Hello,

We rent hydraulic machine tools to small workshops, and they come back dirty and knocked about. For them we need a double-acting hydraulic cylinder with a bracket for two end-of-stroke switches and an arm for a small valve. We would take 200 a year, at about €600 each.

The machine supplies mineral oil at up to 207 bar and 3.8 L/min. We need a 5.5 in (139.7 mm) stroke, 23.6 kN push and 13.1 kN pull at stall (the weight of 2,400 and 1,330 kg), 55 mm/s out and 99 mm/s back. The load is in line with the rod. The oil is seldom clean, starts at -10 °C and can reach 100 °C.

The cylinder swings between two parallel 12.7 mm pins. The rear eye is 19.05 mm wide and reaches 16 mm forward of its pin; the front eye is 25.4 mm wide and reaches 30 mm back. Retracted, the pins may be up to 440 mm apart. Along the pins there is 70 mm of room. One side is closed, 40 mm from the cylinder's axis. Our hoses come from the open side, for SAE J1926-1 size 10 ports (7/8-14). One fitter holds it in place, so 8.5 kg dry at most.

The switches are 18 mm inductive ones with a 5 mm range. Each must be settable to its end of stroke or up to 5 mm before it, and be swapped without losing that point. The valve sits 220 mm from the axis on the open side. It faces the rear pin, turned 15° toward the cylinder, on four M3 screws, 19 by 16.5 mm. Its hose clip has a 3 mm foot and two M6 screws. A 100 N knock on the end of bracket or arm must not leave it bent.

Our mechanics must be able to change the rod seals without opening the barrel, and to replace a scored barrel with hand tools.

Regards

# The design

**1. Pressure sets the bore, return speed sets the rod**

23.6 kN at 20.7 MPa needs 1,140 mm², which is a 38.1 mm bore. A 25.4 mm rod leaves 633 mm² for the return: 13.1 kN, and 100 mm/s at 3.8 L/min.

A 15.9 mm rod would pull harder, but it loses twice. It leaves 942 mm², so it returns at only 67 mm/s. Taken as one column over the 530 mm between the extended pins, it also buckles at π²EI/L² = 23 kN, which is no more than the push. The 25.4 mm rod gives 151 kN, 6.4 times the push.

**2. A body that comes apart, with studs for the plates**

A welded barrel would have fewer pieces, but a scored one is scrap, and the bracket and arm would need mounts of their own. I choose a plain tube clamped between a square cap and head by four 3/8-24 tie rods. Their front ends stand out 34.9 mm and carry both plates.

The section is 63.5 mm square. A 76.2 mm square would miss the 70 mm room and add 1.3 kg over cap, head and retainer (1,774 mm² × 92 mm of steel), which breaks the mass limit too. Both ports, the bracket and the arm face the open side.

**3. Clamping the tube**

At 24.5 N m each tie rod pulls T/(0.2d) = 12.9 kN, so four give 51 kN. The most that tries to part the joint is 23.6 kN, when the piston stalls against the head. The rods are 42CrMo4.

The tube is S355, 47.6 mm outside, with its ends turned to 45.95 mm. Those necks stand in face grooves 4.4 mm deep. At full diameter the groove would leave only about 0.5 mm of metal beside the head's tie-rod holes; the neck leaves 1.3 mm. In the neck, oil gives 112 MPa of hoop stress (20.7 × (22.98² + 19.05²)/(22.98² − 19.05²)) and the clamp gives 99 MPa of compression (51.4 kN/518 mm²). The difference, 211 MPa, compares with a yield of 355 MPa.

**4. Rod seals that leave by the front**

Wiper, rod seal and back-up washer sit in a bronze gland that also guides the rod. It screws into a retainer plate held under the tie-rod nuts. The gland therefore unscrews while those nuts stay tight and the barrel stays closed. Oil pushes it out with 4.3 kN (208 mm² × 20.7 MPa); 50 N m seats it with about 8 kN. Working loose, it would let out oil at 207 bar, and only this tightening and the drag of its O-ring would hold it. An M5 set screw in the retainer therefore locks it too, from the open side, with a brass tip that spares the gland's thread.

At 100 °C nitrile rubber hardens, so all the rubber is FKM, rated -23 to 121 °C.

**5. A piston for dirty oil**

Soft piston seals hold a load better, but grit cuts them. Four split iron rings on a ductile iron piston accept dirt and heat. The price is leakage: a held load creeps.

When the piston rests on an end face, oil would at first reach only part of a plain one, for about 6 kN at the cap and 3.4 kN at the head (163 mm² × 20.7 MPa). Four radial grooves in each face, 4 mm wide and 1 mm deep, lead it out to the piston's rim as well. Those facing the head start 13 mm from the axis, clear of the rod's shoulder.

There are no cushions. 2,400 kg at 55 mm/s carries 3.6 J and 1,330 kg at 99 mm/s carries 6.5 J. Whether the end faces, the piston's seat and the tie rods take that isn't shown: the peak force of each stop is to be worked out before release, and may call for cushions.

**6. Keeping the rod clevis off the tie rods**

Before it is pinned, the clevis can turn. Its corners sweep a 26.4 mm radius and the tie rods begin 24.5 mm from the axis, so they would meet. The retracted rod shoulder therefore stands 38.1 mm from the retainer, 3.2 mm beyond the tie rods. That gives 390.5 mm between the retracted pins.

The clevis seats on the rod's shoulder, with thread locker because the load reverses.

**7. Switching beside the stroke**

A tail rod through the cap would add a stroke's length, putting the pins some 530 mm apart. Magnetic switches can't see through a steel tube. Instead, a steel target on the clevis passes two bought M24 holders on an L bracket.

- A switch trips as the target's edge arrives, before its middle. With slots one stroke apart, the outer holder would reach only 6.2 mm past the middle's last place, where up to 16.9 mm is needed (7.9 to the edge + 9 for the switch's radius). The slots therefore lie 150.7 mm apart, 11 mm more than the stroke.
- Each holder moves 13.4 mm either way.
- The target passes the holders' mouths with a 2.8 mm gap, inside the 5 mm range.
- A switch slides out while its holder stays clamped.
- The bracket is 4 mm S355. A 100 N knock on its tip gives 194 MPa across the tie-rod holes (100 × 221.5/114 mm³).

**8. An arm for the valve**

The arm is 6 mm S235, bent 15° at 168 mm from the axis, which puts the valve's centre at 220 mm. At 100 N it sees 127 MPa where it is most stressed, between its central eye and the outer tie-rod holes (100 × 214/168 mm³). The 6 mm also gives the M6 screws a full diameter of thread. They stand 3.2 mm off the plate for the clip's foot.

**9. Processes for 200 a year at €600**

Castings would need patterns, and cap and head would still need machining on every working face.

- Cap, head and retainer: sawn C45 square bar, milled. The retainer is threaded on the lathe.
- Tube: drawn tube. Each neck is cut in one chucking with its half of the bore, so they share an axis; then it is honed.
- Rod: bought hardened, chromed bar with turned ends.
- Tie rods: cut from drawn bar, with rolled threads.
- Gland and piston: turned, so that guiding diameters and seats run true. The piston's grooves are milled.
- Clevis and target: sawn and milled S355, welded together. The clevis is tapped and reamed afterwards, clear of weld distortion.
- Arm and bracket: laser-cut and bent.

**Bought parts, hoses and cables**

Seals, O-rings, piston rings, nuts, arm screws, the gland's set screw and switch holders are bought. The two hoses screw into ports 212.7 mm apart. The buyer's switch cables leave away from the rod. Valve, relief, filter and guard belong to the machine.

**Assembly**

1. Screw the piston to the rod with adhesive, at 90 N m; spring on the rings.
2. Lay an O-ring in the cap and seat the tube.
3. Slide in piston and rod through a tapered sleeve.
4. Fit the head with its two O-rings.
5. Fit the seals in the gland, screw it into the retainer, and pass both over the rod with a cone on its thread.
6. Fit the tie rods, tighten their nuts crosswise, then tighten the gland and its set screw. Test with oil.
7. Add arm, jam nuts, bracket, jam nuts and holders.
8. Screw on the clevis; run in the arm screws.

**Service**

For rod seals, take off clevis, bracket and arm, slacken the gland's set screw, then unscrew the gland. The holders stay set on their bracket. For a new tube, the tie-rod nuts come off too.

**Check against the brief**

- Push and pull: 23.6 and 13.1 kN by piston area at stall, without friction. The drag of rings and seals comes off that, so both are missed unless the buyer means forces by area, which he has yet to say. Otherwise the bore must grow, with more oil to keep the speed. The piston's seat on the rod is to be tested at the full push. When the piston rests on an end face, its grooves give 13.8 kN at once at the cap (666 mm² × 20.7 MPa) and 8.7 kN at the head (420 mm² × 20.7 MPa). That still misses the force asked for until the oil creeps between the faces, which it can do from every side. Starting from there under full load is to be tested, and holds up the cylinder's release; if it sticks, the piston's faces need wider recesses. A load that has to move should stay a tenth lower.
- Stroke: met, 139.7 mm.
- Speed: 55.6 and 100 mm/s without leakage. Both have only 1 % in hand and the rings leak: to be tested under load, and if they fall short the machine must supply more oil.
- Pins: met, 390.5 of 440 mm retracted; both eyes fit, in gaps 19.25 and 26.2 mm wide that reach 19 and 33.3 mm from the pins.
- Room: met, 63.5 of 70 mm along the pins and 31.75 of 40 mm on the closed side.
- Mass: met by estimate, 7.4 of 8.5 kg.
- Ports: 7/8-14, on the open side; met. In the head, a bore as wide as the gland's seat would cut into the last 0.8 mm of the port's 16.7 mm of full thread and miss the standard. Behind the gland the bore therefore narrows to 28.4 mm, within the 28.5 mm allowed (2 × (31.75 − 0.8 − 16.7)), and still clears the rod by 1.5 mm all round; the thread's depth is to be gauged.
- Oil temperature: met by the seals' rating. Life in dirty oil: to be tested.
- Switch setting: met by reach at both ends. Past the last places of the target's middle a switch needs at most 16.9 mm; the outer holder reaches 17.2 mm (6.2 + 11) and the inner one 20.6 mm. Their 26.8 mm of travel also covers the 5 mm before each end. The setting is to be tested.
- Switch swap: met along the stroke; the new switch is set flush with the holder's mouth by hand.
- Valve and clip: met, with four M3 threads, 19 by 16.5 mm, and two M6 screws. The head port's axis passes 30 mm behind the valve's seat, so a bulky valve needs an elbow fitting on that port.
- 100 N knock: met, at 0.55 of yield in the bracket and 0.54 in the arm. The bracket is still no handle: it yields near 180 N.
- Rod seals and barrel: met by the steps under Service; the mechanics also need a wrench for the gland's slots, the tapered sleeve and the cone.
- Price: not costed, which must be done before release. Bar stock, laser-cut plates, bought holders and the lack of cushions serve it.

Weak spots, accepted where I name no change:

- A held load creeps, and the rod takes no side load. Where a load could sink onto someone, the machine needs a latch that carries it; a valve won't do, as the oil slips past the rings. The model below doesn't have this latch, which holds up the first hire.
- The piston bears on 119 mm² of rod shoulder. Tightening puts about 200 MPa there and the push can add nearly as much, so bedding-in is to be tested.
- Retracted, the bracket reaches 139 mm past the rod pin, so the machine's linkage must stay clear of it; the buyer has still to confirm that it can.

design.py (build123d, millimetres) builds the pieces and their assembly, and ends with product, the parts list, where each made piece names the folder of its shop programs. Its other words: bodies: what moves as one, the first standing still; joins: how the copies of a body hold; joints: a tree, each at 0 in the pose drawn; after: joints that move first; holds_by: the pair that keeps a setting, or hand, or load; stops: copies that meet at the end of a range; order: each copy with the way it comes from, and how far; show: about six seconds of the product at work; comes_out: pulls right out; part_of: the larger machine; yearly: how many are made in a year; spec: the ratings, loads, sizes and flows of such a product; drives: what moves each axis; tools: tool points with their payload.

FILE: design.py
"""Tie-rod hydraulic cylinder, 1.5 in bore x 5.5 in stroke, 207 bar, with sensor bracket and arm."""

from math import cos, radians, sin, tan

from build123d import *


INCH = 25.4
EDGE = 0.4  # broken edges
LEAD = 0.5  # lead-in at bores, holes and spigots
DRILL_POINT = 140
TAP_RUN = 3  # pitches from the last full thread to the tap's tip: its lead, and half a pitch to spare

# Rating
BORE = 1.5 * INCH
ROD_D = 1 * INCH  # chromed cylinder bar as sold, 0.013 to 0.025 under this size
STROKE = 5.5 * INCH
PRESSURE = 207  # bar
PUSH = 23600  # N
PULL = 13100  # N
ROD_OUT = 92

# Unified threads: major diameter, pitch
TIE_D, TIE_PITCH = 3 / 8 * INCH, INCH / 24
STUD_D, STUD_PITCH = 3 / 4 * INCH, INCH / 16  # both rod ends
PORT_D, PORT_PITCH = 7 / 8 * INCH, INCH / 14
GLAND_D, GLAND_PITCH = 13 / 8 * INCH, INCH / 16

# Head, cap and retainer
SQUARE = 2.5 * INCH
BAR_CORNER = 0.8
CAP_L = 1.5 * INCH
HEAD_L = 1.75 * INCH
RETAINER_SQUARE = 62.7
RETAINER_T = 3 / 8 * INCH
CAP_WELL_D, CAP_WELL_DEPTH = 16, 26  # leads the oil from the port to the piston

# Cap clevis to NFPA MP1, for a 1/2 in pin and an eye 3/4 in wide; both pivot pins belong to the host machine
PIN_HOLE = 12.73
PIN_TO_END = 0.5 * INCH
CAP_PIN_BACK = 0.75 * INCH
LUG_L = CAP_PIN_BACK + PIN_TO_END
LUG_GAP = 0.75 * INCH + 0.2
LUG_T = 0.5 * INCH
LUG_TIP = 14.3
LUG_TAPER = 25
LUG_ROOT_R = 7.5

# Ports to SAE J1926-1, size 10, on the side of the arm
PORT_BACK = 0.75 * INCH  # from the face that takes the tube
PORT_SPOT_D, PORT_SPOT_DEPTH = 34, 0.8
PORT_SEAT_D, PORT_SEAT_DEPTH, PORT_SEAT_ANGLE = 23.95, 2.5, 15
PORT_FULL_THREAD = 16.7  # at least, below the spot face
PORT_TAP_DEPTH = PORT_SPOT_DEPTH + PORT_FULL_THREAD + TAP_RUN * PORT_PITCH
PORT_DRILL, PORT_DRILL_DEPTH = 20.5, 26  # it opens into the cap's well and the head's bore
HEAD_BORE_D = 28.4  # behind the gland: narrow enough to leave the port its full thread

# Tube
TUBE_D = 15 / 8 * INCH
TUBE_SEAT_D = 46  # outer wall of the face grooves
TUBE_PLAY = 0.05
TUBE_SEAT_DEPTH = 4.4
TUBE_NECK = 6.4  # turned length that stays in view
TUBE_LEAD = (0.6, 1.65)  # radial, axial: 20 degrees, with a mouth wider than the O-ring on its spigot

# O-rings AS568-028 at the tube and AS568-025 at the gland
CORD = 1.78
CORD_ROOM = 1.4  # radial: 21 % squeeze
CORD_GROOVE_W = 2.4
SPIGOT_D = BORE - 2 * CORD_ROOM
LEDGE_D = BORE - 0.06  # a step in the face groove holds the O-ring in the honed bore, past the tube's lead-in
TUBE_RING_DEPTH = CORD_GROOVE_W - CORD / 2  # it lies on that ledge

# Gland
GLAND_BORE = ROD_D + 0.06  # the rod's bar isn't cut to a fit, so the play lies in this bore
GLAND_NOSE_D, GLAND_NOSE_L = 38.07, 0.5 * INCH
GLAND_FRONT = RETAINER_T + GLAND_NOSE_L
GLAND_THREAD_L = 6.5
GLAND_CLOCK = 45
GLAND_RUN_OUT = 30  # degrees from the thread down to the nose
GLAND_SEAT_D, GLAND_SEAT_L = 19 / 16 * INCH, 12  # in the head, a little deeper than the gland's pilot
GLAND_PILOT_D, GLAND_PILOT_L = GLAND_SEAT_D - 0.04, 11
GLAND_PILOT_LEAD = (0.6, 2.2)  # radial, axial
GLAND_RING_BACK = 4.4  # middle of the O-ring groove, from the head's front
GLAND_RING_GROOVE_D = GLAND_PILOT_D + 2 * CORD_ROOM
SEAL_GROOVE_D = 1.25 * INCH
SEAL_GROOVE = (2.8, 9.2)  # from the gland's shoulder
WIPER_GROOVE = (12.6, 17.6)
WIPER_MOUTH_D = 28
GLAND_CROWN_D, GLAND_LUG_D = 31, 37  # inside and outside the four wrench lugs
WRENCH_SLOT_W, WRENCH_SLOT_DEPTH = 6.4, 2.4
SEAL_H = 4.8
BACKUP_T = 1.2
WIPER_H = 4.8
LIP = 0.3  # each lip presses by this much

# Set screw that locks the gland in the retainer
GLAND_SCREW_D, GLAND_SCREW_PITCH, GLAND_SCREW_L = 5, 0.8, 10
GLAND_SCREW_TIP_D, GLAND_SCREW_TIP_L, GLAND_SCREW_KEY = 3.5, 1, 2.5
GLAND_SCREW_AT = 4.2  # from the retainer's rear face: over the gland's thread

# Piston and rings
PISTON_D = BORE - 0.06
PISTON_L = 11 / 8 * INCH
PISTON_SEAT_D, PISTON_SEAT_L = 19.3, 8  # just over the thread, so that the rod's shoulder has a wide land
SPANNER_HOLES, SPANNER_CIRCLE = 4, 9 / 8 * INCH  # in the cap-side face, for a socket with 5 mm pins
SPANNER_HOLE_D, SPANNER_HOLE_DEPTH = 5.2, 5
OIL_GROOVE_W, OIL_GROOVE_DEPTH, OIL_GROOVE_L = 4, 1, 10  # four in each face spread the oil at the ends of the stroke
OIL_GROOVE_START = 13  # from the axis, in the head-side face: clear of the rod's shoulder
RING_W, RING_T, RING_GAP = 2.38, 1.5, 0.15
RING_GROOVE_W, RING_GROOVE_D = 2.45, 34.8
RING_PITCH = 6.35
RING_Z = [PISTON_L / 2 + (k - 1.5) * RING_PITCH for k in range(4)]
RING_CLOCKS = (45, 225, 135, 315)  # the gaps are staggered

# Rod, with an NFPA small male end
ROD_EXTENSION = 1.5 * INCH  # retracted shoulder from the retainer: the clevis stops short of the tie rods, however it is turned
ROD_LEAD = (0.6, 1.6)  # radial, axial: eases the seals on
FLATS_AF, FLATS_L = 7 / 8 * INCH, 3 / 8 * INCH
FLATS_RUN_OUT = 30  # the flats end in ramps, which lift the lips of rod seal and wiper
FLATS_CLOCK = 10
STUD_L = 9 / 8 * INCH
STUD_RELIEF_D, STUD_RELIEF_L, STUD_RELIEF_R = 16.8, 4, 1
SHOULDER_R = 0.8  # under the piston
PISTON_SEAT_LEAD = SHOULDER_R + 0.2  # clears that radius, so that the piston bears on the shoulder
STUD_CHAMFER = 1.2
ROD_PILOT_D, ROD_PILOT_L = PISTON_SEAT_D - 0.03, 6.5
ROD_TAIL_L = PISTON_L - 1.5

# Tie rods to NFPA MX3, and their nuts to ASME B18.2.2
TIE_SQUARE = 41.4
TIE_HOLE = 9.9
TIE_EXTENSION = 11 / 8 * INCH
TIE_IN_CAP = 16
TIE_FULL_THREAD, TIE_DRILL, TIE_DRILL_DEPTH = 17, 8.5, 22
TIE_TAP_DEPTH = TIE_FULL_THREAD + TAP_RUN * TIE_PITCH
TIE_THREAD_CAP, TIE_THREAD_HEAD = 54, 40
TIE_CHAMFER = 0.7
NUT_AF, NUT_H, JAM_NUT_H = 9 / 16 * INCH, 8.6, 5.8
NUT_CLOCKS, SPACER_CLOCKS, OUTER_NUT_CLOCKS = (0, 52, 25, 15), (5, 40, 40, 15), (0, 45, 20, 15)  # as tightened

# Rod clevis, for a 1/2 in pin and an eye 1 in wide, and its target
CLEVIS_W, CLEVIS_H, CLEVIS_L = 9 / 8 * INCH, 1.75 * INCH, 25 / 8 * INCH
CLEVIS_GAP, CLEVIS_SLOT_L = 26.2, 46
CLEVIS_BODY = CLEVIS_L - CLEVIS_SLOT_L
CLEVIS_PIN = CLEVIS_L - PIN_TO_END
TARGET_T, TARGET_H, TARGET_REACH = 5 / 8 * INCH, 1 * INCH, 1 * INCH
TARGET_AT = 29.5  # its middle, from the rod shoulder
TENON_W, TENON_L, TENON_H = 6.4, 16, 1.5  # locates the target for welding
TENON_SHIFT = -2
TENON_PLAY = 0.2

# Arm
PLATE_W = SQUARE
PLATE_CORNER = 1
PLATE_HOLE = 10.3
ARM_T = 6
ARM_BACK, ARM_KNEE, ARM_PAD = 30, 168, 65
ARM_ANGLE, ARM_BEND_R = 15, 8
ARM_FORK_W = 27.5
ARM_EYE_D = 40  # clears the gland's nose
PAD_HOLE_D, PAD_HOLE_PITCH = 3, 0.5
PAD_HOLES = [(along, side * 9.5) for along in (45.3, 61.8) for side in (-1, 1)]  # from the knee, from the middle
PAD_SCREW_D, PAD_SCREW_PITCH, PAD_SCREW_L = 6, 1, 10
PAD_SCREWS = [(8.5, 2.4), (21.5, -2.4)]
PAD_SCREW_GAP = 3.2  # they stand part-way in, for what the pad will carry; little more than their chamfer passes the plate
BUTTON_D, BUTTON_H, BUTTON_KEY = 10.5, 3.3, 4  # ISO 7380

# Sensor bracket
BRACKET_T = 4
BRACKET_BACK, BRACKET_OFFSET, BRACKET_L = 31, 58.5, 223.5
BRACKET_BEND_R = 3.2
BRACKET_EYE_D = 28.6  # clears the rod
SLOT_W, SLOT_L = 1 * INCH, 2 * INCH
SLOT_Z = [40, 40 + STROKE + 11]  # more than a stroke apart: a switch trips at the target's edge, before its middle

# Holders for M18 proximity switches
HOLDER_D, HOLDER_PITCH, HOLDER_BORE = 24, 1.5, 18.1
HOLDER_AF, HOLDER_CORNERS = 30, 33
HOLDER_THREAD_L, HOLDER_COLLAR_H = 40.5, 4
HOLDER_BODY_L = 53
HOLDER_L = 58
HOLDER_CAP_L, HOLDER_CAP_HEX, HOLDER_CAP_END = 11, 5, 2
COLLET_L, COLLET_D, COLLET_SLIT = 8, (19.2, 21.6), 1.5
HOLDER_OUT = 16  # the mouth, from the bracket
HOLDER_SET = [-0.8, -9.4]  # from the middles of the slots
HOLDER_NUT_H = 4  # one on each side of the bracket, each on a washer
HOLDER_CLOCK, HOLDER_NUT_CLOCKS = 30, (27, 55)  # as tightened
WASHER_D, WASHER_HOLE, WASHER_T = 1.5 * INCH, 1 * INCH, 1.9

# Stations along the bore, from the cap's rear face
AXIS_Z = SQUARE / 2
HEAD_X = CAP_L + PISTON_L + STROKE
RETAINER_X = HEAD_X + HEAD_L
NUT_X = RETAINER_X + RETAINER_T
ARM_X = NUT_X + NUT_H
SPACER_X = ARM_X + ARM_T
BRACKET_X = SPACER_X + JAM_NUT_H
PISTON_X = CAP_L + ROD_OUT
CLEVIS_X = NUT_X + ROD_EXTENSION + ROD_OUT
TUBE_L = HEAD_X - CAP_L + 2 * TUBE_SEAT_DEPTH
ROD_L = CLEVIS_X - PISTON_X - PISTON_L
TIE_L = NUT_X + TIE_EXTENSION - CAP_L + TIE_IN_CAP
TIE_POINTS = [(a * TIE_SQUARE / 2, b * TIE_SQUARE / 2) for a, b in ((1, 1), (-1, 1), (-1, -1), (1, -1))]
HOLDER_X = [BRACKET_X + z + shift for z, shift in zip(SLOT_Z, HOLDER_SET)]
HOLDER_Y = BRACKET_OFFSET - HOLDER_OUT
HOLDER_TRAVEL = (SLOT_L - HOLDER_D) / 2

# The face of the arm's pad that looks toward the cap
PAD = Plane((ARM_KNEE, 0, 0), x_dir=(cos(radians(ARM_ANGLE)), 0, -sin(radians(ARM_ANGLE))), z_dir=(sin(radians(ARM_ANGLE)), 0, cos(radians(ARM_ANGLE))))
ON_BASE = (Align.CENTER, Align.CENTER, Align.MIN)


def outline(points, plane=Plane.XZ):
    """A closed sketch through the points; for a revolve they are (radius, height)."""
    with BuildSketch(plane) as sketch:
        with BuildLine():
            Polyline(*points, close=True)
        make_face()
    return sketch.sketch


def point_length(d):
    return d / 2 / tan(radians(DRILL_POINT / 2))


def through_hole(d, length, lead=LEAD):
    """Half section of a hole with a lead-in at both mouths."""
    r = d / 2
    return [(0, 0), (r + lead, 0), (r, lead), (r, length - lead), (r + lead, length), (0, length)]


def tube_groove(face, inward):
    """Half section of the face groove that locates the tube and holds its O-ring."""
    inner, ledge, outer = SPIGOT_D / 2, LEDGE_D / 2, TUBE_SEAT_D / 2
    points = [(inner - LEAD, 0), (inner, LEAD), (inner, CORD_GROOVE_W), (ledge, CORD_GROOVE_W), (ledge, TUBE_SEAT_DEPTH),
              (outer, TUBE_SEAT_DEPTH), (outer, EDGE), (outer + EDGE, 0)]
    return outline([(r, face + inward * depth) for r, depth in points])


def port(z):
    """Half section of an O-ring boss port in the +X face."""
    seat_end = PORT_SPOT_DEPTH + PORT_SEAT_DEPTH
    seat_r = PORT_SEAT_D / 2 - PORT_SEAT_DEPTH * tan(radians(PORT_SEAT_ANGLE))
    points = [(0, 0), (PORT_SPOT_D / 2, 0), (PORT_SPOT_D / 2, PORT_SPOT_DEPTH), (PORT_SEAT_D / 2, PORT_SPOT_DEPTH), (seat_r, seat_end),
              (PORT_D / 2, seat_end + seat_r - PORT_D / 2), (PORT_D / 2, PORT_TAP_DEPTH), (PORT_DRILL / 2, PORT_TAP_DEPTH),
              (PORT_DRILL / 2, PORT_DRILL_DEPTH), (0, PORT_DRILL_DEPTH + point_length(PORT_DRILL))]
    return outline([(SQUARE / 2 - depth, z + r) for r, depth in points])


def make_cap():
    port_z = CAP_L - PORT_BACK
    lug_root = LUG_TIP / 2 + LUG_L * tan(radians(LUG_TAPER))
    with BuildPart() as cap:
        with BuildSketch():
            RectangleRounded(SQUARE, SQUARE, BAR_CORNER)
        extrude(amount=CAP_L)
        chamfer(cap.edges().filter_by(Plane.XY), EDGE)
        # two tapered lugs
        with BuildSketch(Plane.XZ.offset(LUG_GAP / 2), Plane.XZ.offset(-LUG_GAP / 2 - LUG_T)):
            with BuildLine():
                reach = SQUARE / 2 - 2 * EDGE
                FilletPolyline((reach, 0), (lug_root, 0), (LUG_TIP / 2, -LUG_L), radius=LUG_ROOT_R)
                Polyline((LUG_TIP / 2, -LUG_L), (0, -LUG_L))
                Polyline((reach, 0), (reach, 1), (0, 1))
                mirror(about=Plane.YZ)
            make_face()
        extrude(amount=LUG_T)
        across = LUG_GAP + 2 * LUG_T
        revolve(outline([(r - CAP_PIN_BACK, y - across / 2) for r, y in through_hole(PIN_HOLE, across, EDGE)], Plane.ZY),
                Axis((0, 0, -CAP_PIN_BACK), (0, 1, 0)), mode=Mode.SUBTRACT)
        # tube groove, oil well and port
        revolve(tube_groove(CAP_L, -1), Axis.Z, mode=Mode.SUBTRACT)
        r, floor = CAP_WELL_D / 2, CAP_L - CAP_WELL_DEPTH
        revolve(outline([(0, CAP_L), (r + LEAD, CAP_L), (r, CAP_L - LEAD), (r, floor), (0, floor - point_length(CAP_WELL_D))]), Axis.Z, mode=Mode.SUBTRACT)
        revolve(port(port_z), Axis((0, 0, port_z), (1, 0, 0)), mode=Mode.SUBTRACT)
        # blind tapped holes for the tie rods
        with Locations(*[(x, y, CAP_L) for x, y in TIE_POINTS]):
            CounterSinkHole(TIE_D / 2, TIE_D / 2 + EDGE, TIE_TAP_DEPTH, counter_sink_angle=90)
            Hole(TIE_DRILL / 2, TIE_DRILL_DEPTH)
    return cap.part


def make_head():
    with BuildPart() as head:
        with BuildSketch():
            RectangleRounded(SQUARE, SQUARE, BAR_CORNER)
            Circle(HEAD_BORE_D / 2, mode=Mode.SUBTRACT)
            with Locations(*TIE_POINTS):
                Circle(TIE_HOLE / 2, mode=Mode.SUBTRACT)
        extrude(amount=HEAD_L)
        chamfer(head.edges().filter_by(Plane.XY), EDGE)
        revolve(tube_groove(0, 1), Axis.Z, mode=Mode.SUBTRACT)
        # the gland's seat
        r, floor = GLAND_SEAT_D / 2, HEAD_L - GLAND_SEAT_L
        revolve(outline([(0, HEAD_L), (r + EDGE, HEAD_L), (r, HEAD_L - EDGE), (r, floor), (0, floor)]), Axis.Z, mode=Mode.SUBTRACT)
        with Locations((0, 0, HEAD_L - GLAND_RING_BACK)):
            Cylinder(GLAND_RING_GROOVE_D / 2, CORD_GROOVE_W, mode=Mode.SUBTRACT)
        revolve(port(PORT_BACK), Axis((0, 0, PORT_BACK), (1, 0, 0)), mode=Mode.SUBTRACT)
    return head.part


def make_retainer():
    with BuildPart() as retainer:
        with BuildSketch():
            RectangleRounded(RETAINER_SQUARE, RETAINER_SQUARE, BAR_CORNER)
            with Locations(*TIE_POINTS):
                Circle(TIE_HOLE / 2, mode=Mode.SUBTRACT)
        extrude(amount=RETAINER_T)
        chamfer(retainer.edges().filter_by(Plane.XY), EDGE)
        revolve(outline(through_hole(GLAND_D, RETAINER_T, EDGE)), Axis.Z, mode=Mode.SUBTRACT)
        # tapped hole for the set screw, from the side of the arm
        with BuildSketch(Plane.YZ):
            with Locations((0, GLAND_SCREW_AT)):
                Circle(GLAND_SCREW_D / 2)
        extrude(amount=SQUARE / 2, mode=Mode.SUBTRACT)
    return retainer.part


def make_tube():
    bore, neck, outer = BORE / 2, (TUBE_SEAT_D - TUBE_PLAY) / 2, TUBE_D / 2
    step = TUBE_SEAT_DEPTH + TUBE_NECK
    end = [(bore, TUBE_LEAD[1]), (bore + TUBE_LEAD[0], 0), (neck - LEAD, 0), (neck, LEAD), (neck, step), (outer, step + outer - neck)]
    with BuildPart() as tube:
        revolve(outline(end + [(r, TUBE_L - z) for r, z in reversed(end)]), Axis.Z)
    return tube.part


def make_gland():
    bore, pilot, thread, nose, lug = GLAND_BORE / 2, GLAND_PILOT_D / 2, GLAND_D / 2, GLAND_NOSE_D / 2, GLAND_LUG_D / 2
    crown_z = GLAND_FRONT - WRENCH_SLOT_DEPTH
    outside = [(pilot - GLAND_PILOT_LEAD[0], -GLAND_PILOT_L), (pilot, GLAND_PILOT_LEAD[1] - GLAND_PILOT_L), (pilot, 0),
               (thread - STUD_CHAMFER, 0), (thread, STUD_CHAMFER), (thread, GLAND_THREAD_L),
               (nose, GLAND_THREAD_L + (thread - nose) / tan(radians(GLAND_RUN_OUT))), (nose, crown_z + lug - nose), (lug, crown_z),
               (lug, GLAND_FRONT - EDGE), (lug - EDGE, GLAND_FRONT)]
    inside = [(GLAND_CROWN_D / 2, GLAND_FRONT), (GLAND_CROWN_D / 2, crown_z), (WIPER_MOUTH_D / 2, crown_z), (WIPER_MOUTH_D / 2, WIPER_GROOVE[1]),
              (bore, WIPER_GROOVE[1]), (bore, LEAD - GLAND_PILOT_L), (bore + LEAD, -GLAND_PILOT_L)]
    with BuildPart() as gland:
        revolve(outline(outside + inside), Axis.Z)
        for start, end in (SEAL_GROOVE, WIPER_GROOVE):
            with Locations((0, 0, start)):
                Cylinder(SEAL_GROOVE_D / 2, end - start, align=ON_BASE, mode=Mode.SUBTRACT)
        with BuildSketch(Plane.XY.offset(crown_z)):
            Rectangle(GLAND_D, WRENCH_SLOT_W)
            Rectangle(WRENCH_SLOT_W, GLAND_D)
        extrude(amount=WRENCH_SLOT_DEPTH, mode=Mode.SUBTRACT)
    return gland.part


def stud(root, tip):
    """Outline of a 3/4-16 rod end, from its shoulder through the relief to its tip."""
    way, r, relief = (1 if tip > root else -1), STUD_D / 2, STUD_RELIEF_D / 2
    return [(relief, root), (relief, root + way * STUD_RELIEF_L), (r, root + way * STUD_RELIEF_L), (r, tip - way * STUD_CHAMFER), (r - STUD_CHAMFER, tip), (0, tip)]


def make_rod():
    r, pilot = ROD_D / 2, ROD_PILOT_D / 2
    tail = [(r - EDGE, 0), (pilot, 0), (pilot, LEAD - ROD_PILOT_L), (STUD_D / 2, -ROD_PILOT_L), *stud(-ROD_PILOT_L, -ROD_TAIL_L)]
    front = [(r, EDGE), (r, ROD_L - ROD_LEAD[1]), (r - ROD_LEAD[0], ROD_L), *stud(ROD_L, ROD_L + STUD_L)]
    with BuildPart() as rod:
        revolve(outline(tail[::-1] + front), Axis.Z)
        circles = rod.edges().filter_by(GeomType.CIRCLE)
        fillet(circles.filter_by(lambda edge: abs(edge.radius - STUD_RELIEF_D / 2) < 0.01), STUD_RELIEF_R)
        circles = rod.edges().filter_by(GeomType.CIRCLE)
        fillet(circles.filter_by(lambda edge: abs(edge.radius - pilot) < 0.01).sort_by(Axis.Z)[-1], SHOULDER_R)
        # two wrench flats, each with its ramp
        flat, foot, rise = FLATS_AF / 2, ROD_L - FLATS_L, ROD_D - FLATS_AF
        cut = [(flat, ROD_L), (flat, foot), (flat + rise, foot - rise / tan(radians(FLATS_RUN_OUT))), (flat + rise, ROD_L)]
        for side in (1, -1):
            extrude(outline([(side * y, z) for y, z in cut], Plane.YZ), amount=r, both=True, mode=Mode.SUBTRACT)
    return rod.part


def make_piston():
    r, seat, thread, seat_z = PISTON_D / 2, PISTON_SEAT_D / 2, STUD_D / 2, PISTON_L - PISTON_SEAT_L
    with BuildPart() as piston:
        revolve(outline([(thread + EDGE, 0), (r - LEAD, 0), (r, LEAD), (r, PISTON_L - LEAD), (r - LEAD, PISTON_L), (seat + PISTON_SEAT_LEAD, PISTON_L),
                         (seat, PISTON_L - PISTON_SEAT_LEAD), (seat, seat_z), (thread, seat_z + thread - seat), (thread, EDGE)]), Axis.Z)
        with BuildSketch(Plane.XZ):
            with Locations(*[(RING_GROOVE_D / 2, z) for z in RING_Z]):
                Rectangle(PISTON_D - RING_GROOVE_D, RING_GROOVE_W, align=(Align.MIN, Align.CENTER))
        revolve(axis=Axis.Z, mode=Mode.SUBTRACT)
        with Locations(Plane.XY.rotated((180, 0, 0))):
            with PolarLocations(SPANNER_CIRCLE / 2, SPANNER_HOLES):
                CounterSinkHole(SPANNER_HOLE_D / 2, SPANNER_HOLE_D / 2 + EDGE, SPANNER_HOLE_DEPTH, counter_sink_angle=90)
        # oil grooves, toward the cap and toward the head
        with BuildSketch():
            Rectangle(BORE, OIL_GROOVE_W)
            Rectangle(OIL_GROOVE_W, BORE)
        extrude(amount=OIL_GROOVE_DEPTH, mode=Mode.SUBTRACT)
        with BuildSketch(Plane.XY.offset(PISTON_L)):
            with PolarLocations(OIL_GROOVE_START + OIL_GROOVE_L / 2, 4):
                SlotOverall(OIL_GROOVE_L, OIL_GROOVE_W)
        extrude(amount=-OIL_GROOVE_DEPTH, mode=Mode.SUBTRACT)
    return piston.part


def make_tie_rod():
    with BuildPart() as tie_rod:
        Cylinder(TIE_D / 2, TIE_L, align=ON_BASE)
        chamfer(tie_rod.edges().filter_by(GeomType.CIRCLE), TIE_CHAMFER)
    return tie_rod.part


def make_clevis():
    with BuildPart() as clevis:
        Box(CLEVIS_W, CLEVIS_H, CLEVIS_L, align=ON_BASE)
        chamfer(clevis.edges().filter_by(Plane.XY), EDGE)
        with Locations((0, 0, CLEVIS_BODY)):
            Box(2 * CLEVIS_W, CLEVIS_GAP, CLEVIS_SLOT_L, align=ON_BASE, mode=Mode.SUBTRACT)
        r = STUD_D / 2
        revolve(outline([(0, 0), (r + LEAD, 0), (r, LEAD), (r, CLEVIS_BODY), (0, CLEVIS_BODY)]), Axis.Z, mode=Mode.SUBTRACT)
        revolve(outline([(CLEVIS_PIN + r, y - CLEVIS_H / 2) for r, y in through_hole(PIN_HOLE, CLEVIS_H, EDGE)], Plane.ZY),
                Axis((0, 0, CLEVIS_PIN), (0, 1, 0)), mode=Mode.SUBTRACT)
        with BuildSketch(Plane.YZ.offset(CLEVIS_W / 2)):
            with Locations((0, TARGET_AT + TENON_SHIFT)):
                SlotOverall(TENON_L, TENON_W)
        extrude(amount=-TENON_H - EDGE, mode=Mode.SUBTRACT)
    return clevis.part


def make_target():
    with BuildPart() as target:
        Box(TARGET_H, TARGET_T, TARGET_REACH, align=ON_BASE)
        chamfer(target.edges().group_by(Axis.Z)[-1], EDGE)
        with BuildSketch():
            with Locations((0, TENON_SHIFT)):
                SlotOverall(TENON_L - TENON_PLAY, TENON_W - TENON_PLAY)
        extrude(amount=-TENON_H)
        chamfer(target.edges().group_by(Axis.Z)[0], EDGE)
    return target.part


def make_arm():
    knee_outside = (ARM_KNEE + ARM_T * tan(radians(ARM_ANGLE / 2)), ARM_T)
    tip = [PAD.from_local_coords((ARM_PAD, 0, z)) for z in (0, ARM_T)]
    with BuildPart() as arm:
        with BuildSketch(Plane.XZ):
            with BuildLine():
                FilletPolyline((-ARM_BACK, 0), (ARM_KNEE, 0), (tip[0].X, tip[0].Z), radius=ARM_BEND_R)
                FilletPolyline((-ARM_BACK, ARM_T), knee_outside, (tip[1].X, tip[1].Z), radius=ARM_BEND_R + ARM_T)
                Line((-ARM_BACK, 0), (-ARM_BACK, ARM_T))
                Line((tip[0].X, tip[0].Z), (tip[1].X, tip[1].Z))
            make_face()
        extrude(amount=PLATE_W / 2, both=True)
        with BuildSketch():
            Circle(ARM_EYE_D / 2)
            Rectangle(ARM_BACK, ARM_FORK_W, align=(Align.MAX, Align.CENTER))
        extrude(amount=ARM_T, mode=Mode.SUBTRACT)
        corners = arm.edges().filter_by(Axis.Z).group_by(Axis.X)[0] + arm.edges().filter_by(Axis((0, 0, 0), PAD.z_dir))
        fillet(corners, PLATE_CORNER)
        with Locations(*TIE_POINTS):
            Hole(PLATE_HOLE / 2)
        with BuildSketch(PAD):
            with Locations(*PAD_HOLES):
                Circle(PAD_HOLE_D / 2)
            with Locations(*PAD_SCREWS):
                Circle(PAD_SCREW_D / 2)
        extrude(amount=ARM_T, mode=Mode.SUBTRACT)
    return arm.part


def make_bracket():
    outside = BRACKET_OFFSET + BRACKET_T
    with BuildPart() as bracket:
        with BuildSketch(Plane.XZ):
            with BuildLine():
                FilletPolyline((-BRACKET_BACK, BRACKET_T), (BRACKET_OFFSET, BRACKET_T), (BRACKET_OFFSET, BRACKET_L), radius=BRACKET_BEND_R)
                FilletPolyline((-BRACKET_BACK, 0), (outside, 0), (outside, BRACKET_L), radius=BRACKET_BEND_R + BRACKET_T)
                Line((-BRACKET_BACK, 0), (-BRACKET_BACK, BRACKET_T))
                Line((BRACKET_OFFSET, BRACKET_L), (outside, BRACKET_L))
            make_face()
        extrude(amount=PLATE_W / 2, both=True)
        fillet(bracket.edges().filter_by(Axis.Z).group_by(Axis.X)[0] + bracket.edges().filter_by(Axis.X).group_by(Axis.Z)[-1], PLATE_CORNER)
        with BuildSketch():
            Circle(BRACKET_EYE_D / 2)
            with Locations(*TIE_POINTS):
                Circle(PLATE_HOLE / 2)
        extrude(amount=BRACKET_T, mode=Mode.SUBTRACT)
        with BuildSketch(Plane.YZ.offset(BRACKET_OFFSET)):
            with Locations(*[(0, z) for z in SLOT_Z]):
                SlotOverall(SLOT_L, SLOT_W, rotation=90)
        extrude(amount=BRACKET_T, mode=Mode.SUBTRACT)
    return bracket.part


# Bought pieces

def nut(d, across_flats, height):
    """A hexagon nut whose corners are turned off at 30 degrees on both faces."""
    r, flat, corner = d / 2, 0.49 * across_flats, 0.58 * across_flats
    rise = min((corner - flat) * tan(radians(30)), height / 4)
    with BuildPart() as part:
        revolve(outline([(r + EDGE, 0), (flat, 0), (corner, rise), (corner, height - rise), (flat, height), (r + EDGE, height), (r, height - EDGE), (r, EDGE)]), Axis.Z)
        with BuildSketch():
            RegularPolygon(across_flats / 2, 6, major_radius=False)
        extrude(amount=height, mode=Mode.INTERSECT)
    return part.part


def make_tie_nut():
    return nut(TIE_D, NUT_AF, NUT_H)


def make_jam_nut():
    return nut(TIE_D, NUT_AF, JAM_NUT_H)


def make_holder_nut():
    return nut(HOLDER_D, HOLDER_AF, HOLDER_NUT_H)


def make_holder_washer():
    with BuildPart() as washer:
        Cylinder(WASHER_D / 2, WASHER_T, align=ON_BASE)
        Hole(WASHER_HOLE / 2)
    return washer.part


def holder_hexagon(z):
    with BuildSketch(Plane.XY.offset(z)) as hexagon:
        RegularPolygon(HOLDER_AF / 2, 6, major_radius=False)
        Circle(HOLDER_CORNERS / 2, mode=Mode.INTERSECT)
    return hexagon.sketch


def make_holder_body():
    r, bore = HOLDER_D / 2, HOLDER_BORE / 2
    cone_z = HOLDER_L - HOLDER_CAP_END - COLLET_L
    mouth = (COLLET_D[0] + (COLLET_D[1] - COLLET_D[0]) * (HOLDER_BODY_L - cone_z) / COLLET_L) / 2
    with BuildPart() as body:
        Cylinder(r, HOLDER_BODY_L, align=ON_BASE)
        chamfer(body.edges().filter_by(GeomType.CIRCLE), LEAD)
        extrude(holder_hexagon(HOLDER_THREAD_L), amount=HOLDER_COLLAR_H)
        # the bore ends in a cone that closes the split sleeve
        revolve(outline([(0, 0), (bore, 0), (bore, cone_z - COLLET_L * (COLLET_D[0] - HOLDER_BORE) / (COLLET_D[1] - COLLET_D[0])),
                         (mouth, HOLDER_BODY_L), (0, HOLDER_BODY_L)]), Axis.Z, mode=Mode.SUBTRACT)
    return body.part


def make_holder_cap():
    with BuildPart() as cap:
        Cylinder(HOLDER_AF / 2 - EDGE, HOLDER_CAP_L - HOLDER_CAP_HEX, align=ON_BASE)
        extrude(holder_hexagon(HOLDER_CAP_L - HOLDER_CAP_HEX), amount=HOLDER_CAP_HEX)
        flat, corner = HOLDER_AF / 2 - EDGE, HOLDER_CORNERS / 2 + EDGE
        revolve(outline([(flat, HOLDER_CAP_L), (corner, HOLDER_CAP_L - (corner - flat) * tan(radians(30))), (corner, HOLDER_CAP_L)]), Axis.Z, mode=Mode.SUBTRACT)
        Cylinder(HOLDER_D / 2, HOLDER_CAP_L - HOLDER_CAP_END, align=ON_BASE, mode=Mode.SUBTRACT)
        Hole(HOLDER_BORE / 2 + EDGE)
    return cap.part


def make_holder_sleeve():
    with BuildPart() as sleeve:
        Cone(COLLET_D[0] / 2, COLLET_D[1] / 2, COLLET_L, align=ON_BASE)
        Hole(HOLDER_BORE / 2)
        Box(HOLDER_D, COLLET_SLIT, COLLET_L, align=(Align.MIN, Align.CENTER, Align.MIN), mode=Mode.SUBTRACT)
    return sleeve.part


def make_arm_screw():
    r, rim, crown = PAD_SCREW_D / 2, BUTTON_D / 2, 0.6 * BUTTON_KEY
    with BuildPart() as screw:
        with BuildSketch(Plane.XZ):
            with BuildLine():
                Polyline((crown, BUTTON_H), (0, BUTTON_H), (0, -PAD_SCREW_L), (r - LEAD, -PAD_SCREW_L), (r, LEAD - PAD_SCREW_L), (r, 0), (rim, 0), (rim, LEAD))
                RadiusArc((rim, LEAD), (crown, BUTTON_H), -PAD_SCREW_D)
            make_face()
        revolve(axis=Axis.Z)
        with BuildSketch(Plane.XY.offset(BUTTON_H)):
            RegularPolygon(BUTTON_KEY / 2, 6, major_radius=False)
        extrude(amount=-BUTTON_KEY / 2, mode=Mode.SUBTRACT)
    return screw.part


def make_set_screw():
    """The soft tip lies on z = 0, the socket opens at the other end."""
    r, tip = GLAND_SCREW_D / 2, GLAND_SCREW_TIP_D / 2
    with BuildPart() as screw:
        revolve(outline([(0, 0), (tip, 0), (tip, GLAND_SCREW_TIP_L), (r - LEAD, GLAND_SCREW_TIP_L), (r, GLAND_SCREW_TIP_L + LEAD),
                         (r, GLAND_SCREW_L - LEAD), (r - LEAD, GLAND_SCREW_L), (0, GLAND_SCREW_L)]), Axis.Z)
        with BuildSketch(Plane.XY.offset(GLAND_SCREW_L)):
            RegularPolygon(GLAND_SCREW_KEY / 2, 6, major_radius=False)
        extrude(amount=-GLAND_SCREW_KEY, mode=Mode.SUBTRACT)
    return screw.part


def make_tube_o_ring():
    with BuildPart() as ring:
        Torus((SPIGOT_D + CORD_ROOM) / 2, CORD / 2)
    return ring.part


def make_gland_o_ring():
    with BuildPart() as ring:
        Torus((GLAND_PILOT_D + CORD_ROOM) / 2, CORD / 2)
    return ring.part


def make_rod_seal():
    """U-cup: the heel lies on z = 0, the lips open toward the oil at -z."""
    r, wall, h = ROD_D / 2, SEAL_GROOVE_D / 2, SEAL_H
    middle = (r + wall) / 2
    with BuildPart() as seal:
        revolve(outline([(r + 0.1, 0), (wall - 0.1, 0), (wall - 0.1, -0.4 * h), (wall + LIP, -0.85 * h), (wall - 0.3, -h), (middle + 0.7, -h),
                         (middle, -0.55 * h), (middle - 0.7, -h), (r + 0.3, -h), (r - LIP, -0.85 * h), (r + 0.1, -0.4 * h)]), Axis.Z)
    return seal.part


def make_wiper():
    """Double-lip wiper: a U toward the oil at -z, and a scraping lip through the gland's mouth."""
    r, wall, h, mouth = ROD_D / 2, SEAL_GROOVE_D / 2, WIPER_H, WIPER_MOUTH_D / 2
    middle = (r + wall) / 2
    with BuildPart() as wiper:
        revolve(outline([(r + 0.3, -0.2 * h), (r - LIP, 0.4 * h), (r + 0.3, 0.45 * h), (mouth - 0.1, 0), (wall - 0.1, 0), (wall - 0.1, -0.4 * h),
                         (wall + LIP, -0.85 * h), (wall - 0.3, -h), (middle + 0.7, -h), (middle, -0.55 * h), (middle - 0.7, -h), (r + 0.3, -h), (r - LIP, -0.85 * h)]), Axis.Z)
    return wiper.part


def split_ring(outer, inner, width, gap):
    with BuildPart() as ring:
        with BuildSketch():
            Circle(outer / 2)
            Circle(inner / 2, mode=Mode.SUBTRACT)
            Rectangle(outer, gap, align=(Align.MIN, Align.CENTER), mode=Mode.SUBTRACT)
        extrude(amount=width / 2, both=True)
    return ring.part


def make_backup_washer():
    return split_ring(SEAL_GROOVE_D, GLAND_BORE, BACKUP_T, RING_GAP)


def make_piston_ring():
    return split_ring(BORE, BORE - 2 * RING_T, RING_W, RING_GAP)


def on_bore(x, across=(0, 0), clock=0):
    """At station x: the piece's Z runs along the rod, its X toward the arm, its Y up."""
    return Location(Plane((x, across[0], AXIS_Z + across[1]), x_dir=(0, 1, 0), z_dir=(1, 0, 0))) * Rot(0, 0, clock)


def on_holder(x, y, clock=0):
    """The piece's Z points away from the rod."""
    return Location(Plane((x, y, AXIS_Z), x_dir=(1, 0, 0), z_dir=(0, 1, 0))) * Rot(0, 0, clock)

if __name__ == "__main__":
    tie_rod, tie_nut, jam_nut = make_tie_rod(), make_tie_nut(), make_jam_nut()
    tube_o_ring, piston_ring, arm_screw = make_tube_o_ring(), make_piston_ring(), make_arm_screw()
    holder_body, holder_cap, holder_sleeve = make_holder_body(), make_holder_cap(), make_holder_sleeve()
    holder_nut, holder_washer = make_holder_nut(), make_holder_washer()
    behind = BRACKET_OFFSET + BRACKET_T
    assembly = Compound(children=[
        on_bore(0) * make_cap(),  # Cap-1
        on_bore(CAP_L - TUBE_SEAT_DEPTH) * make_tube(),  # Tube-1
        on_bore(HEAD_X) * make_head(),  # Head-1
        on_bore(RETAINER_X) * make_retainer(),  # Retainer-1
        on_bore(RETAINER_X, clock=GLAND_CLOCK) * make_gland(),  # Gland-1
        on_holder(RETAINER_X + GLAND_SCREW_AT, GLAND_D / 2) * make_set_screw(),  # Set screw-1
        *[on_bore(x) * tube_o_ring for x in (CAP_L - TUBE_RING_DEPTH, HEAD_X + TUBE_RING_DEPTH)],  # Tube O-ring
        on_bore(RETAINER_X - GLAND_RING_BACK) * make_gland_o_ring(),  # Gland O-ring-1
        on_bore(RETAINER_X + SEAL_GROOVE[1] - BACKUP_T) * make_rod_seal(),  # Rod seal-1
        on_bore(RETAINER_X + SEAL_GROOVE[1] - BACKUP_T / 2, clock=GLAND_CLOCK) * make_backup_washer(),  # Back-up washer-1
        on_bore(RETAINER_X + WIPER_GROOVE[1]) * make_wiper(),  # Wiper-1
        *[on_bore(CAP_L - TIE_IN_CAP, at) * tie_rod for at in TIE_POINTS],  # Tie rod
        *[on_bore(NUT_X, at, clock) * tie_nut for at, clock in zip(TIE_POINTS, NUT_CLOCKS)],  # Tie-rod nut
        on_bore(ARM_X) * make_arm(),  # Arm-1
        *[on_bore(ARM_X) * Location(PAD) * Pos(*at, -PAD_SCREW_GAP) * Rot(180, 0, 0) * arm_screw for at in PAD_SCREWS],  # Arm screw
        *[on_bore(SPACER_X, at, clock) * jam_nut for at, clock in zip(TIE_POINTS, SPACER_CLOCKS)],  # Jam nut
        on_bore(BRACKET_X) * make_bracket(),  # Sensor bracket-1
        *[on_bore(BRACKET_X + BRACKET_T, at, clock) * jam_nut for at, clock in zip(TIE_POINTS, OUTER_NUT_CLOCKS)],  # Jam nut
        on_bore(PISTON_X) * make_piston(),  # Piston-1
        *[on_bore(PISTON_X + z, clock=clock) * piston_ring for z, clock in zip(RING_Z, RING_CLOCKS)],  # Piston ring
        on_bore(PISTON_X + PISTON_L, clock=FLATS_CLOCK) * make_rod(),  # Rod-1
        on_bore(CLEVIS_X) * make_clevis(),  # Clevis-1
        on_bore(CLEVIS_X) * Location(Plane.YZ) * Pos(0, TARGET_AT, CLEVIS_W / 2) * make_target(),  # Target-1
        *[on_holder(x, HOLDER_Y, HOLDER_CLOCK) * holder_body for x in HOLDER_X],  # Holder body
        *[on_holder(x, HOLDER_Y + HOLDER_L - HOLDER_CAP_END - COLLET_L) * holder_sleeve for x in HOLDER_X],  # Holder sleeve
        *[on_holder(x, HOLDER_Y + HOLDER_L - HOLDER_CAP_L) * holder_cap for x in HOLDER_X],  # Holder cap
        *[on_holder(x, y) * holder_washer for y in (BRACKET_OFFSET - WASHER_T, behind) for x in HOLDER_X],  # Holder washer
        *[on_holder(x, BRACKET_OFFSET - WASHER_T - HOLDER_NUT_H, clock) * holder_nut for x, clock in zip(HOLDER_X, HOLDER_NUT_CLOCKS)],  # Holder nut
        *[on_holder(x, behind + WASHER_T) * holder_nut for x in HOLDER_X],  # Holder nut
    ])


def thread(male, d, pitch, start, end, at=(0, 0)):
    return {"male": male, "d": d, "pitch": pitch, "from": [*at, start], "to": [*at, end]}


def made(folder, material, finish="blackened steel", **more):
    return {"folder": folder, "material": material, "finish": finish, **more}


def bought(name, material, finish, grams, **more):
    return {"bought": name, "material": material, "finish": finish, "grams": grams, **more}


def copies(name, *numbers):
    return [f"{name}-{n}" for n in numbers]


def put(names, way, travel):
    return {"put": names, "from": way, "travel": travel}


FORWARD, BACK, AWAY, NEAR = [1, 0, 0], [-1, 0, 0], [0, 1, 0], [0, -1, 0]
HOLDER_UNIT = "quick mount M24 x 1.5 x 58 for an 18 mm proximity switch, nickel-plated brass"
HOLDERS = ("inner holder", "outer holder")
SLACKEN = 120  # degrees of a holder's front nut
# Of the switches: at each end of the stroke, the target's edge has come halfway from the switch's rim to its middle
END_PLACES = [CLEVIS_X - ROD_OUT + TARGET_AT + k * STROKE + way * (TARGET_T / 2 + HOLDER_BORE / 4) for k, way in ((0, -1), (1, 1))]
ROD_PIN = [CLEVIS_X + CLEVIS_PIN, 0, AXIS_Z]
CAP_PORT = [CAP_L - PORT_BACK, SQUARE / 2 - 2, AXIS_Z]
HEAD_PORT = [HEAD_X + PORT_BACK, SQUARE / 2 - 2, AXIS_Z]

# Supply: mineral oil at 207 bar and 3.8 L/min from the host machine's four-way valve. The cap port extends the rod, the head port retracts it.
# The relief valve, the hoses and the guard over rod and clevis are the machine's too.
# The unit has no electrics: the buyer fits two 18 mm switches (10 to 30 V DC) in the holders and wires them to the machine's controller.
product = {
    "name": "Tie-rod hydraulic cylinder 1.5 x 5.5 in, with sensor bracket and arm",
    "yearly": 200,
    "part_of": "hydraulic machine tool",
    "pieces": {
        "Cap": made("cap", "steel C45", threads=[thread(False, TIE_D, TIE_PITCH, CAP_L, CAP_L - TIE_TAP_DEPTH, at) for at in TIE_POINTS]),
        "Head": made("head", "steel C45"),
        "Retainer": made("retainer", "steel C45", threads=[thread(False, GLAND_D, GLAND_PITCH, 0, RETAINER_T)]),
        "Tube": made("tube", "structural steel S355", inside="steel"),
        "Gland": made("gland", "phosphor bronze", "#b9a55c bronze",
                      threads=[thread(True, GLAND_D, GLAND_PITCH, 0, GLAND_THREAD_L)]),
        "Rod": made("rod", "hardened shaft steel", "chrome",  # the bar is sold induction hardened, ground, hard chromed and polished
                    threads=[thread(True, STUD_D, STUD_PITCH, ROD_L + STUD_RELIEF_L, ROD_L + STUD_L),
                             thread(True, STUD_D, STUD_PITCH, -ROD_PILOT_L - STUD_RELIEF_L, -ROD_TAIL_L)]),
        "Piston": made("piston", "ductile iron", "cast iron", threads=[thread(False, STUD_D, STUD_PITCH, 0, PISTON_L - PISTON_SEAT_L)]),
        "Tie rod": made("tie_rod", "alloy steel 42CrMo4",  # bar that is sold quenched and tempered
                        threads=[thread(True, TIE_D, TIE_PITCH, 0, TIE_THREAD_CAP), thread(True, TIE_D, TIE_PITCH, TIE_L - TIE_THREAD_HEAD, TIE_L)]),
        "Clevis": made("clevis", "structural steel S355", threads=[thread(False, STUD_D, STUD_PITCH, 0, CLEVIS_BODY)]),
        "Target": made("target", "structural steel S355"),
        "Arm": made("arm", "mild steel S235"),
        "Sensor bracket": made("sensor_bracket", "structural steel S355"),  # the cold-forming grade S355MC, which bears the tight bend
        "Tie-rod nut": bought("hexagon nut 3/8-24 UNF, grade 8, ASME B18.2.2", "steel", "blackened steel", 7, threads=[thread(False, TIE_D, TIE_PITCH, 0, NUT_H)]),
        "Jam nut": bought("hexagon jam nut 3/8-24 UNF, zinc-plated, ASME B18.2.2", "steel", "zinc steel", 4.6, threads=[thread(False, TIE_D, TIE_PITCH, 0, JAM_NUT_H)]),
        "Arm screw": bought("button head screw ISO7380 M6x10 with nylon locking patch", "steel", "blackened steel", 3.5,
                            threads=[thread(True, PAD_SCREW_D, PAD_SCREW_PITCH, 0, -PAD_SCREW_L)]),
        "Set screw": bought("set screw M5x10 with hexagon socket and brass tip", "steel", "blackened steel", 1.1,
                            threads=[thread(True, GLAND_SCREW_D, GLAND_SCREW_PITCH, GLAND_SCREW_TIP_L, GLAND_SCREW_L)]),
        "Tube O-ring": bought("O-ring AS568-028, 34.65 x 1.78, FKM 90", "rubber FKM", "black rubber", 0.5),
        "Gland O-ring": bought("O-ring AS568-025, 29.87 x 1.78, FKM 90", "rubber FKM", "black rubber", 0.45),
        "Rod seal": bought("hydraulic rod seal 1 x 1 1/4 x 3/16 in, FKM u-cup, 345 bar", "rubber FKM", "black rubber", 2.2),
        "Wiper": bought("double-lip rod wiper 1 x 1 1/4 in, FKM", "rubber FKM", "black rubber", 2.4),
        "Back-up washer": bought("split back-up ring 1 x 1 1/4 in, PTFE", "PTFE", "white plastic", 0.7, flexible=True),
        "Piston ring": bought("split piston ring 1 1/2 x 3/32 in, cast iron", "cast iron", "cast iron", 3),  # it springs against the bore, and is drawn as fitted
        "Holder body": bought(HOLDER_UNIT, "brass", "nickel", 94, threads=[thread(True, HOLDER_D, HOLDER_PITCH, 0, HOLDER_THREAD_L),
                                                                           thread(True, HOLDER_D, HOLDER_PITCH, HOLDER_THREAD_L + HOLDER_COLLAR_H, HOLDER_BODY_L)]),
        "Holder cap": bought(HOLDER_UNIT, "brass", "nickel", 29, threads=[thread(False, HOLDER_D, HOLDER_PITCH, 0, HOLDER_CAP_L - HOLDER_CAP_END)]),
        "Holder sleeve": bought(HOLDER_UNIT, "acetal (POM)", "white plastic", 0.8),
        "Holder nut": bought("thin panel nut M24x1.5, hexagon 30, 4 thick, brass", "brass", "nickel", 10.5, threads=[thread(False, HOLDER_D, HOLDER_PITCH, 0, HOLDER_NUT_H)]),
        "Holder washer": bought("flat washer 1 x 1 1/2 in, narrow rim, 14 gauge, stainless steel", "stainless steel 304", "#77746e steel", 9.5),
    },
    "bodies": {
        "barrel": ["Cap-1", "Tube-1", "Head-1"],
        "rod": ["Rod-1", "Piston-1", *copies("Piston ring", 1, 2, 3, 4), "Clevis-1", "Target-1"],
        **{name: [f"Holder body-{n}", f"Holder sleeve-{n}", f"Holder cap-{n}", *copies("Holder washer", n, n + 2), f"Holder nut-{n + 2}"]
           for n, name in enumerate(HOLDERS, 1)},
        **{f"{name} nut": [f"Holder nut-{n}"] for n, name in enumerate(HOLDERS, 1)},
    },
    "joins": [
        ["Piston-1", "Rod-1", "glue"],  # anaerobic adhesive locks and seals the thread and the pilot
        ["Clevis-1", "Rod-1", "glue"],  # removable thread locker: the load reverses, and there is no jam nut
        ["Target-1", "Clevis-1", "weld"],  # TIG fillet, 3 mm
        *[[ring, "Piston-1", "snap"] for ring in copies("Piston ring", 1, 2, 3, 4)],
        ["Back-up washer-1", "Gland-1", "snap"],
    ],
    # Cap and clevis swing on pins and eyes of the host machine, so these two pivots stand here as reamed holes
    "joints": [
        {"name": "stroke", "type": "slide", "on": "barrel", "moves": "rod", "at": [RETAINER_X, 0, AXIS_Z], "axis": FORWARD, "range": [-ROD_OUT, STROKE - ROD_OUT]},
        *[{"name": name, "type": "slide", "on": "barrel", "moves": name, "at": [x, BRACKET_OFFSET, AXIS_Z], "axis": FORWARD,
           "range": [-HOLDER_TRAVEL - shift, HOLDER_TRAVEL - shift], "after": {f"{name} nut": SLACKEN}, "holds_by": [f"Holder washer-{n}", "Sensor bracket-1"]}
          for n, (name, x, shift) in enumerate(zip(HOLDERS, HOLDER_X, HOLDER_SET), 1)],
        *[{"name": f"{name} nut", "type": "screw", "on": name, "moves": f"{name} nut", "at": [x, BRACKET_OFFSET, AXIS_Z], "axis": NEAR, "pitch": HOLDER_PITCH,
           "range": [0, 360 * HOLDER_OUT / HOLDER_PITCH], "comes_out": True, "holds_by": [f"Holder nut-{n}", f"Holder washer-{n}"]}
          for n, (name, x) in enumerate(zip(HOLDERS, HOLDER_X), 1)],
    ],
    "stops": [
        {"joint": "stroke", "at": -ROD_OUT, "between": ["Piston-1", "Cap-1"]},
        {"joint": "stroke", "at": STROKE - ROD_OUT, "between": ["Piston-1", "Head-1"]},
        *[{"joint": name, "at": way * HOLDER_TRAVEL - shift, "between": [f"Holder body-{n}", "Sensor bracket-1"]}
          for n, (name, shift) in enumerate(zip(HOLDERS, HOLDER_SET), 1) for way in (-1, 1)],
    ],
    # Force and speed are those of extending, without friction; it retracts with PULL at 99 mm/s
    "drives": [{"joint": "stroke", "by": ["Tube-1", "Piston-1"], "rated": PUSH, "peak": PUSH, "speed": 55, "brake": False}],
    # It acts along the rod, which takes no side load
    "tools": [{"on": "Clevis-1", "at": ROD_PIN, "payload_kg": 2400}],
    "order": [
        {"group": "piston and rod", "steps": [
            {"put": ["Rod-1"]},
            put(["Piston-1"], BACK, 40),  # to 90 N m by its face holes, the rod held by its flats: 24 kN on the shoulder
            *[put([ring], BACK, 40) for ring in copies("Piston ring", 4, 3, 2, 1)]]},
        {"group": "head", "steps": [{"put": ["Head-1"]}, put(["Tube O-ring-2"], BACK, 10), put(["Gland O-ring-1"], FORWARD, 12)]},
        {"group": "gland", "steps": [
            {"put": ["Gland-1"]},
            put(["Rod seal-1"], FORWARD, 25), put(["Back-up washer-1"], FORWARD, 20), put(["Wiper-1"], FORWARD, 15),
            put(["Retainer-1"], FORWARD, 30)]},
        {"group": "clevis", "steps": [{"put": ["Clevis-1"]}, put(["Target-1"], AWAY, 10)]},
        *[{"group": name, "steps": [
            {"put": [f"Holder body-{n}"]},
            put([f"Holder sleeve-{n}"], AWAY, 12), put([f"Holder cap-{n}"], AWAY, 15),
            put([f"Holder nut-{n + 2}"], NEAR, 32), put([f"Holder washer-{n + 2}"], NEAR, 28)]} for n, name in enumerate(HOLDERS, 1)],
        {"put": ["Cap-1"]},
        put(["Tube O-ring-1"], FORWARD, 10),
        put(["Tube-1"], FORWARD, 10),
        put(["@piston and rod"], FORWARD, 90),  # through a tapered sleeve that closes the rings
        put(["@head"], FORWARD, 220),
        put(["@gland"], FORWARD, 185),  # over a thin cone that covers the stud
        put(copies("Tie rod", 1, 2, 3, 4), FORWARD, 250),
        put(copies("Tie-rod nut", 1, 2, 3, 4), FORWARD, 40),  # crosswise to 24.5 N m
        # Before the arm covers its slots, the gland is tightened to 50 N m: 8 kN against the oil's 4.3. Its set screw then locks it.
        put(["Set screw-1"], AWAY, 12),
        put(["Arm-1"], FORWARD, 155),
        put(copies("Jam nut", 1, 2, 3, 4), FORWARD, 25),
        put(["Sensor bracket-1"], FORWARD, 145),
        put(copies("Jam nut", 5, 6, 7, 8), FORWARD, 15),
        *[put([f"@{name}"], AWAY, 25) for name in HOLDERS],
        put(copies("Holder washer", 1, 2), NEAR, 18),
        put(copies("Holder nut", 1, 2), NEAR, 16),
        put(["@clevis"], FORWARD, 32),
        put(copies("Arm screw", 1, 2), [-cos(radians(ARM_ANGLE)), -sin(radians(ARM_ANGLE)), 0], 12),
    ],
    "show": [
        {"move": {f"{name} nut": SLACKEN for name in HOLDERS}, "seconds": 0.3},
        {"move": {name: end - x for name, end, x in zip(HOLDERS, END_PLACES, HOLDER_X)}, "seconds": 0.5},
        {"move": {f"{name} nut": 0 for name in HOLDERS}, "seconds": 0.3},
        {"move": {"stroke": -ROD_OUT}, "seconds": 1},
        {"move": {"stroke": STROKE - ROD_OUT}, "seconds": 2.5},
        {"move": {"stroke": -ROD_OUT}, "seconds": 1.4},
        {"move": {"stroke": 0}, "seconds": 1.8},
    ],
    "spec": {
        "grams": 7360,
        "size": [542, 264, 63.5],
        "mates": [["Cap-1", "7/8-14"], ["Head-1", "7/8-14"]],
        "loads": [{"in": "Tube-1", "bar": PRESSURE}, {"on": "Clevis-1", "newtons": PUSH, "way": BACK, "at": ROD_PIN},
                  {"on": "Clevis-1", "newtons": PULL, "way": FORWARD, "at": ROD_PIN}],
        # Each passage ends at the piston, and lets the oil out the way it came in
        "flows": [{"of": "oil", "bar": PRESSURE, "in": CAP_PORT, "out": [CAP_L + 5, 0, AXIS_Z], "bore": 10},
                  {"of": "oil", "bar": PRESSURE, "in": HEAD_PORT, "out": [HEAD_X - 5, (BORE + ROD_D) / 4, AXIS_Z]}],
    },
}
